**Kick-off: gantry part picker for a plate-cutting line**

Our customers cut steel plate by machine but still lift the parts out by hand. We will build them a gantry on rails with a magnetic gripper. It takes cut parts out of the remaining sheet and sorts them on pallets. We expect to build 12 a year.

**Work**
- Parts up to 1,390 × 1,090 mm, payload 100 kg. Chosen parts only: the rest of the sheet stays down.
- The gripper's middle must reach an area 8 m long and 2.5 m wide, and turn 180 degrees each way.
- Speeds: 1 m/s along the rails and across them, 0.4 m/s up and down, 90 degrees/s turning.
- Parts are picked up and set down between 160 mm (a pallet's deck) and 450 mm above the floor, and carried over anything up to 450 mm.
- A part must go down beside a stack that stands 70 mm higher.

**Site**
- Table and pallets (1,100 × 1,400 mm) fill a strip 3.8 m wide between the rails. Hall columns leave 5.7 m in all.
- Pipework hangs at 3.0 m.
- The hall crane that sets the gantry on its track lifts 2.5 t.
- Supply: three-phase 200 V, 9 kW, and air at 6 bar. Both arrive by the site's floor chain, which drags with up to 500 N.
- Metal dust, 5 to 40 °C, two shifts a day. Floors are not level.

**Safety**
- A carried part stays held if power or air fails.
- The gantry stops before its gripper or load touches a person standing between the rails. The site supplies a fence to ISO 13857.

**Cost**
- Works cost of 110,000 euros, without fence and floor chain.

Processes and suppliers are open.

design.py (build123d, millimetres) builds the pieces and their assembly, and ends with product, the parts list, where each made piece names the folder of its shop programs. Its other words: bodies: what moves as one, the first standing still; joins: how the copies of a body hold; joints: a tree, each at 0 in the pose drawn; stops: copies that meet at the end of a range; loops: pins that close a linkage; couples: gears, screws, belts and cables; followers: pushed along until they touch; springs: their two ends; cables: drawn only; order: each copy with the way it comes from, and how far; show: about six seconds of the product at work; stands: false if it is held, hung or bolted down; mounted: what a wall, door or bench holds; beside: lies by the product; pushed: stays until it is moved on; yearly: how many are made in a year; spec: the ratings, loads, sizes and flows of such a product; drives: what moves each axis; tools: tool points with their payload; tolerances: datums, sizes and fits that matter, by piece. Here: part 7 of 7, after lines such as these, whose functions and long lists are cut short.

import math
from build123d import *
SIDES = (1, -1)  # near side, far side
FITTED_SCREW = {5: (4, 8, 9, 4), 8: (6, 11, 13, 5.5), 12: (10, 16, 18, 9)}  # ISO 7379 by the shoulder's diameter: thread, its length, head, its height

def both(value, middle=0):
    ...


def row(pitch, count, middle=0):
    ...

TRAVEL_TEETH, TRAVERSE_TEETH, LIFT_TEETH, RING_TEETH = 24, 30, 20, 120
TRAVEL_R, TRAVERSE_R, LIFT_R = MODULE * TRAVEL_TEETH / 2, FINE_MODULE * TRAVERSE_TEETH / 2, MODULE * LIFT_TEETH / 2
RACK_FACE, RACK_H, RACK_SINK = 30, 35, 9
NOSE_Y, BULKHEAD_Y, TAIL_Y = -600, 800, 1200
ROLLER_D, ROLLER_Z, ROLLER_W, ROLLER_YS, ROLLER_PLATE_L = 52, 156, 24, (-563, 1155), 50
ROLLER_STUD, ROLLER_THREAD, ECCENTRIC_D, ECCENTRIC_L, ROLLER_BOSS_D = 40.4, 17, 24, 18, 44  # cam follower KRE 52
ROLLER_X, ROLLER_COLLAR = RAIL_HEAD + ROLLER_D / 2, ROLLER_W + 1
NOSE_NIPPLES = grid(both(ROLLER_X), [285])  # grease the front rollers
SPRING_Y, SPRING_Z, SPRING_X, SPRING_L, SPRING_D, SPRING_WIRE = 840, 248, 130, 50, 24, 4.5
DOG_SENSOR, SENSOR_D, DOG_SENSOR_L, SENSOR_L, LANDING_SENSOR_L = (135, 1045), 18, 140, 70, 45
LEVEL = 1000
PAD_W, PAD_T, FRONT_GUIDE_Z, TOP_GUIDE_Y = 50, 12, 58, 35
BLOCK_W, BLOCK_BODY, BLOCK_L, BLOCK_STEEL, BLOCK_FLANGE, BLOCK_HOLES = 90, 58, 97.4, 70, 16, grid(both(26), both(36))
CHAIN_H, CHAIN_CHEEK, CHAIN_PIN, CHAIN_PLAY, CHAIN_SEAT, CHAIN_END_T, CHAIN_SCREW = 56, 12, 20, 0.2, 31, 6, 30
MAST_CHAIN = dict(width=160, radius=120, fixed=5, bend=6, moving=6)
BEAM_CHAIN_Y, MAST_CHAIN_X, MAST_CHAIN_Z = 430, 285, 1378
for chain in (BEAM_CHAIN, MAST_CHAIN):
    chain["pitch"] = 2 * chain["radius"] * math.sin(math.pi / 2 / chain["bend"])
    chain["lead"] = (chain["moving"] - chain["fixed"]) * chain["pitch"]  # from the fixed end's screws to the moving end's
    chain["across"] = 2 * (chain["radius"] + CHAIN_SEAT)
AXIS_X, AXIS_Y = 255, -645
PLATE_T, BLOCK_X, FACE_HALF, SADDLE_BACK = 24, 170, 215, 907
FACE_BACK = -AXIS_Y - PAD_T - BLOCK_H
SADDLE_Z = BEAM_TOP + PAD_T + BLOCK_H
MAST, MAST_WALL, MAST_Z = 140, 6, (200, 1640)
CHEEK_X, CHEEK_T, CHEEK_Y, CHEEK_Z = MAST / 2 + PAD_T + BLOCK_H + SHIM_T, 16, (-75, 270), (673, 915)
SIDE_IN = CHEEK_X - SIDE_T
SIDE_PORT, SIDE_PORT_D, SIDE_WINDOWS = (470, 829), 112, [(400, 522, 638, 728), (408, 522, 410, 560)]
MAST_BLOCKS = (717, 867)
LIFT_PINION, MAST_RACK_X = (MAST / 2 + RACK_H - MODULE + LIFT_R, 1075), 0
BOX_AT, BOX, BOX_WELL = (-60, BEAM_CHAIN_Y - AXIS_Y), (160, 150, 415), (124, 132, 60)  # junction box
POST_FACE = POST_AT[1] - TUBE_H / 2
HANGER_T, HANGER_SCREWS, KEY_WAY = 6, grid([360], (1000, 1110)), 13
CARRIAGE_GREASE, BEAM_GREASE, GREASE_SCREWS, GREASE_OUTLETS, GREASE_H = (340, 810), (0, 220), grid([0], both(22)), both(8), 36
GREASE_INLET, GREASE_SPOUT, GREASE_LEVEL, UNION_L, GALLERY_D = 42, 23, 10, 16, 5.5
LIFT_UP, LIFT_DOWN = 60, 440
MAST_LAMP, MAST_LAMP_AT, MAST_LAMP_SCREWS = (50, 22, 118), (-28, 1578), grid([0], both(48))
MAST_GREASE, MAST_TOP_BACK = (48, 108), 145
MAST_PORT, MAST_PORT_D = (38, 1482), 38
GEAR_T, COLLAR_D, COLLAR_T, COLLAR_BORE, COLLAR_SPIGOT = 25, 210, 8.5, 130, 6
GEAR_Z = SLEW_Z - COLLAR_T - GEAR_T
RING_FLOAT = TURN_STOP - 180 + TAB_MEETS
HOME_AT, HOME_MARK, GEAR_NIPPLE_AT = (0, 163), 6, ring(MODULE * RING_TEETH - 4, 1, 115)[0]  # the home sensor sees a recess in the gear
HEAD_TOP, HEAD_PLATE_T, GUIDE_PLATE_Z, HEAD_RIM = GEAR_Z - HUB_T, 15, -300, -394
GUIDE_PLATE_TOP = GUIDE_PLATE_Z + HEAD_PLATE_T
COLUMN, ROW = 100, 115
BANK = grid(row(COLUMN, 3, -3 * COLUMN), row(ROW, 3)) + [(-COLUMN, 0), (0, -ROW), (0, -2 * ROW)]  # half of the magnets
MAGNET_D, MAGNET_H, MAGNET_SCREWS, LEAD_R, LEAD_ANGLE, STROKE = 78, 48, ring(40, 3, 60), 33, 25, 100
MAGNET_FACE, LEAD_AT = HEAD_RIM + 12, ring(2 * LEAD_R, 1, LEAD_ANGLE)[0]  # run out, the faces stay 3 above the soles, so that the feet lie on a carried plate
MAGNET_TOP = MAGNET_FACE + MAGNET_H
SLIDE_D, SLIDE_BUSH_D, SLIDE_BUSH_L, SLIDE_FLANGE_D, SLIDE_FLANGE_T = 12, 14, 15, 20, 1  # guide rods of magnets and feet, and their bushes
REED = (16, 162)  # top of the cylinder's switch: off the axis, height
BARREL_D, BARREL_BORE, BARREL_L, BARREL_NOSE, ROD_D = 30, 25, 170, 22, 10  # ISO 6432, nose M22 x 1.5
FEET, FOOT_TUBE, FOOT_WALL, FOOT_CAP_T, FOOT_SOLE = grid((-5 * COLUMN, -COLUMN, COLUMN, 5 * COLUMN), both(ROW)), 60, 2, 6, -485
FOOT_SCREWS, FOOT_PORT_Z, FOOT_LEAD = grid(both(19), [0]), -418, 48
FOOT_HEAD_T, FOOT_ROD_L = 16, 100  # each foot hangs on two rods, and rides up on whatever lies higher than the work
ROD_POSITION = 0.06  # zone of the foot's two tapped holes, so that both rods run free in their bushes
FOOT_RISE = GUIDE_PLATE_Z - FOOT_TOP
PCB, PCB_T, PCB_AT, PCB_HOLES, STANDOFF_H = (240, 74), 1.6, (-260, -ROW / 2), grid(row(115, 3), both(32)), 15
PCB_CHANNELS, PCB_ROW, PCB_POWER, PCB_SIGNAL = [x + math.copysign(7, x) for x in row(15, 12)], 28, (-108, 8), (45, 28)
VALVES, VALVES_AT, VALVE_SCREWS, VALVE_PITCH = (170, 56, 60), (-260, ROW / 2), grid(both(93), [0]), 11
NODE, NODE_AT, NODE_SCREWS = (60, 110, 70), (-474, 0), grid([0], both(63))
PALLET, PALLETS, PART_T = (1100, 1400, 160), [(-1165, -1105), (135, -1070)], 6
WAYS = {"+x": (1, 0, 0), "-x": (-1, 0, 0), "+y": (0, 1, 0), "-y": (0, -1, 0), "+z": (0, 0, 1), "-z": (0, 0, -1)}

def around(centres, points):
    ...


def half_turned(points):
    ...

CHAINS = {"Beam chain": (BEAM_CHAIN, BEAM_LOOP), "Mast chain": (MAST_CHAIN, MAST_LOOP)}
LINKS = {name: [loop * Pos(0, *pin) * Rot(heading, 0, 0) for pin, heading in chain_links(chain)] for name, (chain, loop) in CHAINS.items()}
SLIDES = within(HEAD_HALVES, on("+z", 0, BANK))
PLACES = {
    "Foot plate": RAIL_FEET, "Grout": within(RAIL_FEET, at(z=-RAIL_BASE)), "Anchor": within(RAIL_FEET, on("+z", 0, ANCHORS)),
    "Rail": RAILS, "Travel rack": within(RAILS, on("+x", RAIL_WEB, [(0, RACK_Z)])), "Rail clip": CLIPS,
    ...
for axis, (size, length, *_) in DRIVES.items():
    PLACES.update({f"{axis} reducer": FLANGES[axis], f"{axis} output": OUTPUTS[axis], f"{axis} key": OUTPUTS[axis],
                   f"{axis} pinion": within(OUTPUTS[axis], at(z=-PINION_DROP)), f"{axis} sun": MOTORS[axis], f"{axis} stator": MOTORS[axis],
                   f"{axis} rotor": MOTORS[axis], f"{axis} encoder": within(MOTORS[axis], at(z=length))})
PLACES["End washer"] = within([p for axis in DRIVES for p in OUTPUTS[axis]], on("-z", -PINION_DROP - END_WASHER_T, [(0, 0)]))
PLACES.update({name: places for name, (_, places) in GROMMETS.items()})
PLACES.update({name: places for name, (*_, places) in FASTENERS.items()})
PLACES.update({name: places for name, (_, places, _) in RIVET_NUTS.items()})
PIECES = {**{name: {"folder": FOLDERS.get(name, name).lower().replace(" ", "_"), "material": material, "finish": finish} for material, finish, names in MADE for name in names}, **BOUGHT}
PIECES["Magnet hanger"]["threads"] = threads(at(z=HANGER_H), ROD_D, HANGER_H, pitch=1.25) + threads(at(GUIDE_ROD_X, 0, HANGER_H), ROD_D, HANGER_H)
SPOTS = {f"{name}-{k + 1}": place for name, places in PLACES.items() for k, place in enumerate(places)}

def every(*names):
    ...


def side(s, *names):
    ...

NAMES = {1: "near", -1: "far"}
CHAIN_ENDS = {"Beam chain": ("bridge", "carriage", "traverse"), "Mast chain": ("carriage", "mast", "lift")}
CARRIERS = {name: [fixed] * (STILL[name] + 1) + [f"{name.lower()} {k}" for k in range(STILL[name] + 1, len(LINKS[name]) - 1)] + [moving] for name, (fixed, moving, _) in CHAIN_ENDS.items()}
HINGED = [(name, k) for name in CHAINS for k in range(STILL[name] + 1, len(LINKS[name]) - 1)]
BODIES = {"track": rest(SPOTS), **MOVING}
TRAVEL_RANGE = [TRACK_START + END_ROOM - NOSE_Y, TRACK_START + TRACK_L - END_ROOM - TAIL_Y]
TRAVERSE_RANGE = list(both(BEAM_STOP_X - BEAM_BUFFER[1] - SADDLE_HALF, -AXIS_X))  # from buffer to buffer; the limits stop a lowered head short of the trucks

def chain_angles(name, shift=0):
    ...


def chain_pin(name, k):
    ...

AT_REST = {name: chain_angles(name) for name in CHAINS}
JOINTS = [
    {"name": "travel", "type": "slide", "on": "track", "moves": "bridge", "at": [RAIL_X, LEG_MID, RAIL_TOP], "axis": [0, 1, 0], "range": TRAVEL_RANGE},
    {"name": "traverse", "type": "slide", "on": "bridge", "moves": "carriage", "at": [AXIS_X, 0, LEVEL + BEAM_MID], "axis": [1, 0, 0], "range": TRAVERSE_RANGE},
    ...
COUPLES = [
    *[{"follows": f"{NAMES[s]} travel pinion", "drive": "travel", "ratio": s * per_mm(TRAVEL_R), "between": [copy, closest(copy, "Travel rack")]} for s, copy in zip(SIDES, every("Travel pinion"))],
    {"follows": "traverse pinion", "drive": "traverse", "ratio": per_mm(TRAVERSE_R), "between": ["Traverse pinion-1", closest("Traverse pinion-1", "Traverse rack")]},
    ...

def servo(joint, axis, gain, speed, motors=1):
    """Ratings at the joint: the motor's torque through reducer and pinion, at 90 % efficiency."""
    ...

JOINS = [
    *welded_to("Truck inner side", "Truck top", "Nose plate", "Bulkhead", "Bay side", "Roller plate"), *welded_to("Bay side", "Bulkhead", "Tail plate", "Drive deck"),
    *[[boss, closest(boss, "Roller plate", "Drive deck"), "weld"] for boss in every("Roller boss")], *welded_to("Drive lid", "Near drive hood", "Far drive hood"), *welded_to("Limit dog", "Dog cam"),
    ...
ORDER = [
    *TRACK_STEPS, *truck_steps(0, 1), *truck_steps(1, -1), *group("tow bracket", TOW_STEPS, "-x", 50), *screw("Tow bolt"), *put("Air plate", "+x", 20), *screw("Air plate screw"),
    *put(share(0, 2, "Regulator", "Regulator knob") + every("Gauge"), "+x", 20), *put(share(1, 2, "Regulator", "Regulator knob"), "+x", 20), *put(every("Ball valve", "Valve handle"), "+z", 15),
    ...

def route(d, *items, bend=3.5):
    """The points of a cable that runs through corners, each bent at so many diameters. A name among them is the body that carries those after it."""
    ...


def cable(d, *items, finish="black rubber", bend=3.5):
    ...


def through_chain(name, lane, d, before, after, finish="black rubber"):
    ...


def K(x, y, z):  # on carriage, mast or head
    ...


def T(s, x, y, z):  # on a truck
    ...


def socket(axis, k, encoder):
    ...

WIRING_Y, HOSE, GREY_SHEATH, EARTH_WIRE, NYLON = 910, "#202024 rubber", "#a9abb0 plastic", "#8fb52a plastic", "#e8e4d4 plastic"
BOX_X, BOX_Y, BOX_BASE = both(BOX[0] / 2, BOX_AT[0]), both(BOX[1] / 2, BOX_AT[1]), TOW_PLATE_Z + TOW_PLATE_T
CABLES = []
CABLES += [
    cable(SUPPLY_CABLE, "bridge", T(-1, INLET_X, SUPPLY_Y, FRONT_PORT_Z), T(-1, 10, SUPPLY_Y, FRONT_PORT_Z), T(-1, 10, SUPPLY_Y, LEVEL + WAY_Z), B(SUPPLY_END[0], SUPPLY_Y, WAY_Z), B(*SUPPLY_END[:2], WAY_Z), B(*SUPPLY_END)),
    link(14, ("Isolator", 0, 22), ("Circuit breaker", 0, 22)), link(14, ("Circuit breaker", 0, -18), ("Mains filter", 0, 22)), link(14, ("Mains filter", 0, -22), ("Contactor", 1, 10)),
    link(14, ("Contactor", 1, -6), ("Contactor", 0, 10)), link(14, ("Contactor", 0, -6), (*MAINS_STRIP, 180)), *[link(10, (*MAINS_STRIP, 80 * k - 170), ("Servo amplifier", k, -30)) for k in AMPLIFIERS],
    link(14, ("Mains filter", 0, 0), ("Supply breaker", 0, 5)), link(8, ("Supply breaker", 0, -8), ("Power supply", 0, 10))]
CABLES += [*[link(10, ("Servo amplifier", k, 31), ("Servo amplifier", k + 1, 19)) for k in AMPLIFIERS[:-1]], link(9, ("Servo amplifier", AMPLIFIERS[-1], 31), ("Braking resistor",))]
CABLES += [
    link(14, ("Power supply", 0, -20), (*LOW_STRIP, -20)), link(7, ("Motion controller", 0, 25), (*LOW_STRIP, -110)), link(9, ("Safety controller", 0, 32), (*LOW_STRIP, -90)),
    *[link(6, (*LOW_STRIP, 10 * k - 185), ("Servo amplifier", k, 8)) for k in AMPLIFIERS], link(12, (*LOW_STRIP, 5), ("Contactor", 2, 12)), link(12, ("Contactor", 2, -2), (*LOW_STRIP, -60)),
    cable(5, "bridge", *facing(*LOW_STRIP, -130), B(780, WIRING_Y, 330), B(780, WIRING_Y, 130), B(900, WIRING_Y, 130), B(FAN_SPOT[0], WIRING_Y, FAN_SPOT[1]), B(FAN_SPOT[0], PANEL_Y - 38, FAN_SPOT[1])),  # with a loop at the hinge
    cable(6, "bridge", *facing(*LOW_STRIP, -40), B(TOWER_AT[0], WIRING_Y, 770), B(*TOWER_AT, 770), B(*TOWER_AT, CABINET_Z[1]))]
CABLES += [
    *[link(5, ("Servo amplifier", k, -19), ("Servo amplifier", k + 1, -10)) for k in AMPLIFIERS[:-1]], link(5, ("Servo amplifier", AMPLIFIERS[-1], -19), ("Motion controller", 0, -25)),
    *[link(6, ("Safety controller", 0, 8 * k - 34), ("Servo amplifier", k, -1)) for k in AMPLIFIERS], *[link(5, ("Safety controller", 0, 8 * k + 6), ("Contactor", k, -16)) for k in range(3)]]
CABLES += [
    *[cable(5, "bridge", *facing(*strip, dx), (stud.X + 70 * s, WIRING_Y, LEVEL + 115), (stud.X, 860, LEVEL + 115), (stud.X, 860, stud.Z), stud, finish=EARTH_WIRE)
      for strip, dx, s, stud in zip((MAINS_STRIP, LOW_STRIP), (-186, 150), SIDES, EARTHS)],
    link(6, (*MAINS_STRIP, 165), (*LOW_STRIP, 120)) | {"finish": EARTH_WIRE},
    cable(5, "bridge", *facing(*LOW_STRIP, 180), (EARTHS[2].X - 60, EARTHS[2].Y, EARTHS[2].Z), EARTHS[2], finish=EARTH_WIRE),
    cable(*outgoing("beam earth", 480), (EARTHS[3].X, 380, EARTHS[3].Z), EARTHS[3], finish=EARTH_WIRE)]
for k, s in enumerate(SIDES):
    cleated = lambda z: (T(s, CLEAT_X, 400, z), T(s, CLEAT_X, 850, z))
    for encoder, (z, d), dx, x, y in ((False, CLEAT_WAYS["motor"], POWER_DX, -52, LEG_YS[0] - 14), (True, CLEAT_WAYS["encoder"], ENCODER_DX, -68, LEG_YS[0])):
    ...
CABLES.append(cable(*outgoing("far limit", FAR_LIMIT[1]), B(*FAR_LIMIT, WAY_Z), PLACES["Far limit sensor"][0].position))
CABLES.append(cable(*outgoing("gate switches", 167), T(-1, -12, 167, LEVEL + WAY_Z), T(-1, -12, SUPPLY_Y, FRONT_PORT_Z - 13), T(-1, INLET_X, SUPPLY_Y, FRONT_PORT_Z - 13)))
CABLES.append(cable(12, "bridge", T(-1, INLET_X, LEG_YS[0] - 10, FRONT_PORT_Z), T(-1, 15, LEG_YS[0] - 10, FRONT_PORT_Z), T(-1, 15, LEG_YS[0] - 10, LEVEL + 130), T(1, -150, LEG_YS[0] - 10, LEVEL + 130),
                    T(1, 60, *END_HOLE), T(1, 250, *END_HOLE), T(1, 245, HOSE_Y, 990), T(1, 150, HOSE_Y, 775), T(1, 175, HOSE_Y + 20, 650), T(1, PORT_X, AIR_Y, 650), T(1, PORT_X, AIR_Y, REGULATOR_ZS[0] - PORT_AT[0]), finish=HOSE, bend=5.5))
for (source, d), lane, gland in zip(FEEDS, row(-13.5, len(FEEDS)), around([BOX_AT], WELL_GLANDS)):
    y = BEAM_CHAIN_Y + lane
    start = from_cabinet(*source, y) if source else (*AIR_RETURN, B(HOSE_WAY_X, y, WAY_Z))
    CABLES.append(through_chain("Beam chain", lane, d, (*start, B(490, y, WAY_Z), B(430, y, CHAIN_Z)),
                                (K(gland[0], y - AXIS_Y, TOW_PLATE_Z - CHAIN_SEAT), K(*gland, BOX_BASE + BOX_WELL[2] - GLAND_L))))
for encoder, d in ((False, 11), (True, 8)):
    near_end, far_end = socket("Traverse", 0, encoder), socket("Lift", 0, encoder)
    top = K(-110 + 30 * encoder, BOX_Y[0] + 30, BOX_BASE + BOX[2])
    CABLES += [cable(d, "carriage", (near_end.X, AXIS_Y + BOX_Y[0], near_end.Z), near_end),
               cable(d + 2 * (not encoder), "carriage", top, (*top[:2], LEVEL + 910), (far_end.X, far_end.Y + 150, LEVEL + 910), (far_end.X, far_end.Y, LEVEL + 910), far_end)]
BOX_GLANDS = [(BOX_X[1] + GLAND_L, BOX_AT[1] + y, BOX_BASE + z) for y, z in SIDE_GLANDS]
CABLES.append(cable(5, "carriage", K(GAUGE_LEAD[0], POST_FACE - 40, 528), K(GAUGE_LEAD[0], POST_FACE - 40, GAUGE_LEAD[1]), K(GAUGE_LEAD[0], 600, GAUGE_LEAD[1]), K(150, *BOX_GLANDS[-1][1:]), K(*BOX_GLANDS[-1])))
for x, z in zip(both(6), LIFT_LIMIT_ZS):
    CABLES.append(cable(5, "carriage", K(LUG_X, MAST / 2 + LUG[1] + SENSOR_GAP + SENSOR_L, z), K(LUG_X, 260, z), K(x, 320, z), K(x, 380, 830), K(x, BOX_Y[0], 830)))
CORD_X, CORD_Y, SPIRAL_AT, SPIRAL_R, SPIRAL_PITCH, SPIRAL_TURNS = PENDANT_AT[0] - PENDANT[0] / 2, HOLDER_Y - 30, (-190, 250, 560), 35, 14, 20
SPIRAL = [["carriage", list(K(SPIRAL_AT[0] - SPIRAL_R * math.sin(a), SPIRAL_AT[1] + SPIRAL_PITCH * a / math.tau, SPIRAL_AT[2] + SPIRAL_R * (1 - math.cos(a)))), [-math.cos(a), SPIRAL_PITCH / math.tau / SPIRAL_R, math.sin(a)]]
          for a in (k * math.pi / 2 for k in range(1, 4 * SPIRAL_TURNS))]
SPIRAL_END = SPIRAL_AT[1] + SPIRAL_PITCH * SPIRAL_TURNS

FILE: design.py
CABLES.append({"d": 10, "finish": "black rubber", "through": [
    *route(10, "pendant", K(CORD_X, CORD_Y, 715), "carriage", K(-120, CORD_Y, 715), K(-150, CORD_Y, 630), K(-115, CORD_Y + 10, 555), K(-130, 0, 560), K(-150, *SPIRAL_AT[1:]), K(*SPIRAL_AT)), *SPIRAL,
    *route(10, "carriage", K(SPIRAL_AT[0], SPIRAL_END, 560), K(-230, SPIRAL_END, 560), K(-230, BOX_AT[1], 560), K(BOX_X[0], BOX_AT[1], 560))]})

# Grease: a nipple feeds each distributor. One serves the four mast blocks, one the four beam blocks, one the lift rack; a fourth nipple stands over the ring gear's teeth.
# The open racks of travel and traverse are brushed with gear grease at each service.
for s, outlet, block_z in zip(SIDES, GREASE_OUTLETS, MAST_BLOCKS):
    y, z, x, port, end = CARRIAGE_GREASE[0], CARRIAGE_GREASE[1] + outlet, -CHEEK_X - GREASE_LEVEL, CHEEK_X - 11, block_z + s * BLOCK_L / 2
    level, wide, inner = end + 17 * s, -CHEEK_X - 60, SIDE_IN - 5
    CABLES += [cable(4, "carriage", K(x, y - GREASE_SPOUT, z), K(x, y - 45, z), K(wide, y - 45, z), K(wide, -20, level), K(-port, -20, level), K(-port, -20, end), finish=NYLON),
               cable(4, "carriage", K(x, y + GREASE_SPOUT, z), K(x, SIDE_PORT[0], z), K(inner, SIDE_PORT[0], z), K(inner, 45, level), K(port, 20, level), K(port, 20, end), finish=NYLON)]
    x, y, z = MAST_GREASE[0], MAST_GREASE[1] + outlet, MAST_Z[1] - GREASE_H
    CABLES.append(cable(4, "mast", K(x, y, z), K(x, y, z - 28 + outlet), K(MAST_RACK_X + RACK_FACE / 2, MAST / 2 + 25, z - 28 + outlet), finish=NYLON))
    y, (low, high), end, top = FACE_BACK + GREASE_LEVEL, (BEAM_GREASE[1] + v for v in GREASE_OUTLETS), s * (BLOCK_X - BLOCK_L / 2), SADDLE_Z - 8
    CABLES += [cable(4, "carriage", K(s * GREASE_SPOUT, y, low), K(s * 70, y, low), K(s * 70, y - 2, FRONT_GUIDE_Z), K(end, y - 2, FRONT_GUIDE_Z), finish=NYLON),
               cable(4, "carriage", K(s * GREASE_SPOUT, y, high), K(s * 50, y, high), K(s * 50, y, top), K(s * 50, TOP_GUIDE_Y - AXIS_Y, top), K(end, TOP_GUIDE_Y - AXIS_Y, top), finish=NYLON)]
UNIONS = [(place * Pos(0, 0, UNION_L)).position for place in PLACES["Grease union"]]
CABLES.append(cable(4, "carriage", UNIONS[0], UNIONS[0] + (16, 0, 0), UNIONS[0] + (16, 0, 40), K(FACE_HALF + 10, FACE_BACK + 22, 140), K(50, FACE_BACK + 22, 140), UNIONS[1] - (0, 0, 22), UNIONS[1], finish=NYLON))
for x, z in NOSE_NIPPLES:
    CABLES.append(cable(4, "bridge", T(1, x, NOSE_Y + 10, z), T(1, x, ROLLER_YS[0], z), T(1, x, ROLLER_YS[0], ROLLER_Z + ROLLER_COLLAR + ROLLER_STUD), finish=NYLON))

# Mast chain: from the junction box, up behind the post, to the turn motor and down the mast into the head
AISLE, HEAD_RUN, NODE_TOP, VALVE_TOP = ROW / 2, -160, GUIDE_PLATE_TOP + NODE[2], GUIDE_PLATE_TOP + VALVES[2]
ARM_LANE = POST_FACE - HANGER_T - MAST_CHAIN["across"] + CHAIN_SEAT


def to_turn_motor(encoder, x):
    end = socket("Turn", 0, encoder)
    y = end.Y + 55
    return K(170, ARM_LANE - 5, MAST_PORT[1] - 8 * encoder), K(x, 102, 1370), K(x, 92, 1280), K(x, 92, 430), (end.X, y, LEVEL + 430), (end.X, y, end.Z), end


def down_the_mast(dx, dz, spot, *onward):
    x, z = MAST_PORT[0] + dx, MAST_PORT[1] + dz
    return K(x, ARM_LANE, z), K(x, spot[1], z), K(*spot, z - 200), "head", K(*spot, HEAD_RUN), *(K(*p) for p in onward)


DROPS = [
    (5, -16, (K(170, ARM_LANE - 5, MAST_PORT[1] - 16), K(80, 110, 1370), K(80, 110, 300), K(*HOME_AT, 215), K(*HOME_AT, GEAR_Z + GEAR_T + 2 + SENSOR_L))),
    (10, 0, to_turn_motor(False, 72)), (8, -8, to_turn_motor(True, 87)),
    (12, 6, down_the_mast(7, 6, (0, -20), (-90, -42, HEAD_RUN), (NODE_AT[0] + 15, -42, HEAD_RUN), (NODE_AT[0] + 15, -42, NODE_TOP))),
    (8, -8, down_the_mast(8, -8, (-14, 0), (-70, -35, HEAD_RUN), (NODE_AT[0], -28, HEAD_RUN), (NODE_AT[0], -28, NODE_TOP))),
    (12, 2, down_the_mast(-7, 2, (0, 15), (-90, AISLE, HEAD_RUN), (VALVES_AT[0] + 76, AISLE, HEAD_RUN), (VALVES_AT[0] + 76, AISLE, VALVE_TOP - VALVES[2] / 2))),
    (5, 13, (K(MAST_PORT[0] - 5, ARM_LANE, MAST_PORT[1] + 13), K(MAST_PORT[0] - 5, 0, MAST_PORT[1] + 13), K(MAST_LAMP_AT[0], 0, MAST_LAMP_AT[1]), K(MAST_LAMP_AT[0], -MAST / 2, MAST_LAMP_AT[1])))]
for k, ((d, dz, onward), lane, gland) in enumerate(zip(DROPS, row(-19, len(DROPS), 1.5), BOX_GLANDS)):
    x, riser, y, z = MAST_CHAIN_X - lane, (300 + 14 * (k % 3), 505 + 15 * (k // 3)), *gland[1:]
    start = ("carriage", K(*gland), K(110 + 30 * (k // 4), y, z), K(riser[0], 700, z), K(*riser, z), K(*riser, 1130), K(x, 475, 1260), K(x, 475, 1480), K(x, POST_FACE - HANGER_T - CHAIN_SEAT, 1480))
    CABLES.append(through_chain("Mast chain", lane, d, start, (K(x, ARM_LANE, MAST_PORT[1] + dz), *onward)))

# In the head
BOARD_TOP = GUIDE_PLATE_TOP + STANDOFF_H + PCB_T


def magnet_lead(k, *corners):
    """Down through a grommet, above which it is tied, then once round the rod: the turn opens as the magnet goes down."""
    slide, body = SLIDES[k], f"magnet {k + 1}"
    turn = [("head", LEAD_ANGLE + 27, 18), ("head", 135, 17), (body, 215, 16), (body, 295, 15)]
    places = [(carrier, slide * Rot(0, 0, angle) * Pos(LEAD_R, 0, MAGNET_TOP + height)) for carrier, angle, height in turn]
    lead = cable(4, "head", *corners, (slide * Pos(*LEAD_AT, GUIDE_PLATE_Z - 2)).position, bend=3.1)
    lead["through"] += [[carrier, list(place.position), list(place.y_axis.direction)] for carrier, place in places]
    lead["through"].append([body, list((slide * Rot(0, 0, 323) * Pos(LEAD_R, 0, MAGNET_TOP)).position), list(WAYS["-z"])])
    return lead


for j, s in enumerate(SIDES):
    H = lambda x, y, z: K(s * x, s * y, z)
    for k, (x, y) in enumerate(sorted(BANK)):
        lead, port, level = x + LEAD_AT[0], x - BARREL_D / 2 - 22, -178 - 3 * k
        channel, valve = PCB_AT[0] + PCB_CHANNELS[k], VALVES_AT[0] + row(VALVE_PITCH, len(BANK))[k]
        CABLES += [
            magnet_lead(j * len(BANK) + BANK.index((x, y)), H(channel, PCB_AT[1] - PCB_ROW, BOARD_TOP), H(channel, PCB_AT[1] - PCB_ROW, level), *[H(lead, -32 if y >= 0 else -70, level)] * (y >= 0 or abs(lead - channel) > 45),
                  H(lead, y + LEAD_AT[1], level)),
            cable(4, "head", H(valve, AISLE, VALVE_TOP), H(valve, AISLE, level + 12), *[H(port, 80 if y > 0 else 30, level + 12)] * (abs(port - valve) > 15), H(port, y, level + 12), H(port, y, GUIDE_PLATE_TOP + 10),
                  H(x - BARREL_D / 2 - 4, y, GUIDE_PLATE_TOP + 10), finish="#3b78d8 plastic")]
    for d, node_x, x, y, z in ((7, 20, *around([PCB_AT], [PCB_POWER])[0], BOARD_TOP), (6, 6, *around([PCB_AT], [PCB_SIGNAL])[0], BOARD_TOP), (6, -8, VALVES_AT[0] - 76, AISLE, VALVE_TOP - VALVES[2] / 2)):
        lane = math.copysign(46, s * y)
        CABLES.append(cable(d, "head", K(NODE_AT[0] + node_x, lane, NODE_TOP), K(NODE_AT[0] + node_x, lane, HEAD_RUN - 12), H(x, y, HEAD_RUN - 12), H(x, y, z)))
CABLES.append(cable(8, "head", K(VALVES_AT[0] + 76, AISLE + 18, VALVE_TOP - VALVES[2] / 2), K(VALVES_AT[0] + 76, AISLE + 18, HEAD_RUN - 15), K(-60, AISLE - 10, HEAD_RUN - 15), K(60, 10 - AISLE, HEAD_RUN - 15),
                    K(-VALVES_AT[0] - 76, -AISLE, HEAD_RUN - 15), K(-VALVES_AT[0] - 76, -AISLE, VALVE_TOP - VALVES[2] / 2)))
REED_TOP, REED_RUN, REED_END = GUIDE_PLATE_TOP + REED[1], -103, NODE_AT[0] + 25
REEDS = sorted(half_turned(around(BANK, [(0, REED[0])])), key=lambda p: p[::-1])
for (x, y), lane in zip(REEDS, row(2.8, len(BANK), -38) + row(2.8, len(BANK), 38)):
    CABLES.append(cable(3, "head", K(x, y, REED_TOP), K(x, y, REED_RUN), K(x - 22, y, REED_RUN) if x < -375 else K(-375, lane, REED_RUN), K(REED_END, lane, -165), K(REED_END, lane, NODE_TOP), finish=GREY_SHEATH))
for k, (x, y) in enumerate(FEET):
    lead, end = y - math.copysign(FOOT_LEAD, y), (NODE_AT[0] + 14 * (k // 2) - 22, math.copysign(12, y))
    bow = x + math.copysign(40, -x)  # the lead bows out as the foot rises
    CABLES.append(cable(4, f"foot {k + 1}", K(x, y, FOOT_SOLE + 1 + LANDING_SENSOR_L), K(x, y, FOOT_PORT_Z), K(x, lead, FOOT_PORT_Z), "head", K(bow, lead, FOOT_PORT_Z + FOOT_RISE / 2), K(x, lead, GUIDE_PLATE_Z - 22), K(x, lead, -185),
                        *[K(NODE_AT[0] + 35, math.copysign(35, y), -185)] * (k > 1), K(*end, -185), K(*end, NODE_TOP)))


PICKED, FEELERS = [f"magnet {k + 1}" for k in range(len(SLIDES))], [f"foot {k + 1}" for k in range(len(FEET))]


def showing(*moves):
    pose, steps = dict.fromkeys(["travel", "traverse", "lift", "turn", *PICKED, *FEELERS], 0), []
    for goal, seconds, count in moves:
        start = dict(pose)
        for step in range(1, count + 1):
            part = (step / count + math.sin(math.pi * step / count / 2) ** 2) / 2
            pose.update({joint: start[joint] + part * (value - start[joint]) for joint, value in goal.items()})
            angles = {name: chain_angles(name, -pose[joint]) for name, (*_, joint) in CHAIN_ENDS.items()}
            rolled = {CARRIERS[name][k]: angles[name][k] - AT_REST[name][k] for name, k in HINGED if k not in (CHAINS[name][0]["fixed"] + 3, len(LINKS[name]) - 2)}
            steps.append({"move": {**pose, **rolled}, "seconds": seconds / count, "steady": True})
    return steps


DOWN_TO_PALLET = PALLET[2] + PART_T + 1 - (LEVEL + MAGNET_FACE - STROKE)
RUN_OUT = {**dict.fromkeys(PICKED, STROKE), **dict.fromkeys(FEELERS, MAGNET_FACE - STROKE - FOOT_SOLE)}
SHOW = showing(
    ({"travel": PALLETS[0][1] - AXIS_Y, "traverse": PALLETS[0][0] - AXIS_X, "turn": 90}, 2, 18), ({"lift": DOWN_TO_PALLET, **RUN_OUT}, 1, 6), ({"lift": 0}, 1, 6),
    ({"travel": PALLETS[1][1] + PALLET[1] / 4 - AXIS_Y, "traverse": PALLETS[1][0] - AXIS_X, "turn": -180}, 3, 18), ({"lift": DOWN_TO_PALLET}, 1, 6), ({"lift": 0, **dict.fromkeys(RUN_OUT, 0)}, 1, 6),
    ({"travel": 1500, "traverse": 0, "turn": 0}, 3, 12))
product = {
    "name": "Rail-travelling gantry part picker with a turning magnet head",
    "yearly": 12,
    "pieces": PIECES,
    "bodies": BODIES,
    "joins": JOINS,
    "joints": JOINTS,
    "couples": COUPLES,
    "drives": [
        servo("travel", "Travel", 1000 / TRAVEL_R, 1000, len(SIDES)),
        servo("traverse", "Traverse", 1000 / TRAVERSE_R, 1000), servo("lift", "Lift", 1000 / LIFT_R, 400),
        servo("turn", "Turn", RING_TEETH / TRAVEL_TEETH, 90),
        *[{"joint": joint, "by": [f"Cylinder barrel-{k + 1}", f"Piston rod-{k + 1}"], "rated": 160, "peak": 160, "speed": 200} for k, joint in enumerate(PICKED)]],  # rated by the air's pull; the spring inside pushes out with less
    "tools": [{"on": "Guide plate-1", "at": [AXIS_X, AXIS_Y, LEVEL + MAGNET_FACE - STROKE], "payload_kg": 100}],
    "stops": [
        {"joint": "travel", "at": TRAVEL_RANGE[0], "between": ["Scraper-1", "Track buffer-1"]}, {"joint": "travel", "at": TRAVEL_RANGE[1], "between": ["Scraper-2", "Track buffer-2"]},
        {"joint": "traverse", "at": TRAVERSE_RANGE[0], "between": ["Saddle-1", "Beam buffer-2"]}, {"joint": "traverse", "at": TRAVERSE_RANGE[1], "between": ["Saddle-1", "Beam buffer-1"]},
        {"joint": "lift", "at": LIFT_UP, "between": ["Mast buffer-1", "Lift deck-1"]}, {"joint": "lift", "at": -LIFT_DOWN, "between": ["Mast buffer-2", "Lift deck-1"]},
        *[{"joint": f"{NAMES[s]} swing", "at": 0, "between": side(s, "Mesh bolt", "Spring post")} for s in SIDES],
        *[{"joint": "stop ring", "at": angle, "between": ["Stop ring-1", "Ring pin-1"]} for angle in both(RING_FLOAT)],
        *[{"joint": joint, "at": 0, "between": [f"Foot screw-{2 * k + 1}", f"Slide bush-{2 * k + 1}"]} for k, joint in enumerate(FEELERS)],
        *[{"joint": joint, "at": FOOT_RISE, "between": [f"Foot head-{k + 1}", "Guide plate-1"]} for k, joint in enumerate(FEELERS)]],
    "followers": [{"joint": "stop ring", "between": ["Stop ring-1", "Turn block-1"], "pushed": True}],
    "springs": [{"copy": copy, "from": [f"{NAMES[s]} swing", list(SPOTS[copy].position)], "to": ["bridge", list((SPOTS[copy] * Pos(0, 0, SPRING_L)).position)]} for s, copy in zip(SIDES, every("Mesh spring"))],
    "loops": [{"between": CARRIERS[name][-2:], **chain_pin(name, -1)} for name in CHAINS],
    "order": ORDER,
    "show": SHOW,
    "tolerances": {
        "together": [["Leg cap", "Beam bottom"], ["Mast flange", "Neck flange"], ["Carriage side", "Lift deck"]],
        "Foot head": {"features": [{"at": [x, y, -FOOT_HEAD_T / 2], "d": FITTED_SCREW[SLIDE_D][0], "position": ROD_POSITION} for x, y in FOOT_SCREWS]}},
    # Rails: 200 V three-phase 32 A from the inlet, by isolator, breaker, filter and two contactors to the 200 V strip and its five amplifiers; 24 V 40 A from the power supply, behind a 10 A breaker, to the 24 V strip.
    # Motors: each has its amplifier, a power cable with brake pair (2.5 mm2, lift 4 mm2) and an encoder cable. Each amplifier takes 24 V for its logic and brake from the 24 V strip.
    # The amplifiers share one DC link: a stop of all axes returns 1.6 kJ, and the 13 ohm resistor takes 11 kW for a moment and 500 W for good.
    # Stop buttons, light curtains, the fence's gate switches, the far truck's dog sensor and the limits of traverse and lift go by the 24 V strip to the safety controller, which latches and has a cable to each amplifier's safe inputs.
    # The front curtain is 672 ahead of the largest plate, and 484 when the plate is turned. A stop on the brakes alone takes about 415 of them.
    # The limits trip 490 before the track's buffers and 500 before the beam's, where the brakes alone need about 415 and 412; the lift's trip 30 before its buffers. The outer switch on the beam is a final limit.
    # Earth: the bars on the mounting plates have leads to each other, the cabinet, each door and the beam; each motor cable has an earth core, and so has the feed to the terminal box.
    # Head: signals and field bus reach the node, which reads the landing sensors and reed switches. Its outputs, the valves and the two boards of twelve 1 A release coils take 24 V 24 A for 0.3 s (4 mm2)
    # through the third contactor, which drops at once on a stop: no magnet can then let go, and the bistable valves stay as they are.
    # In beam, legs and mast the cables run bundled in corrugated conduit, tied at each diaphragm and at the mast's port; conduit and ties are left out
    "cables": CABLES,
    "stands": False,
    "mounted": every("Grout", "Anchor"),
    "beside": every("Pallet", "Whole part", "Half part", "Quarter part"),
    "spec": {"grams": 3950000, "volts": 200, "watts": 9000},  # mass is an estimate: 2250 kg for the gantry and 1700 kg for its track
}
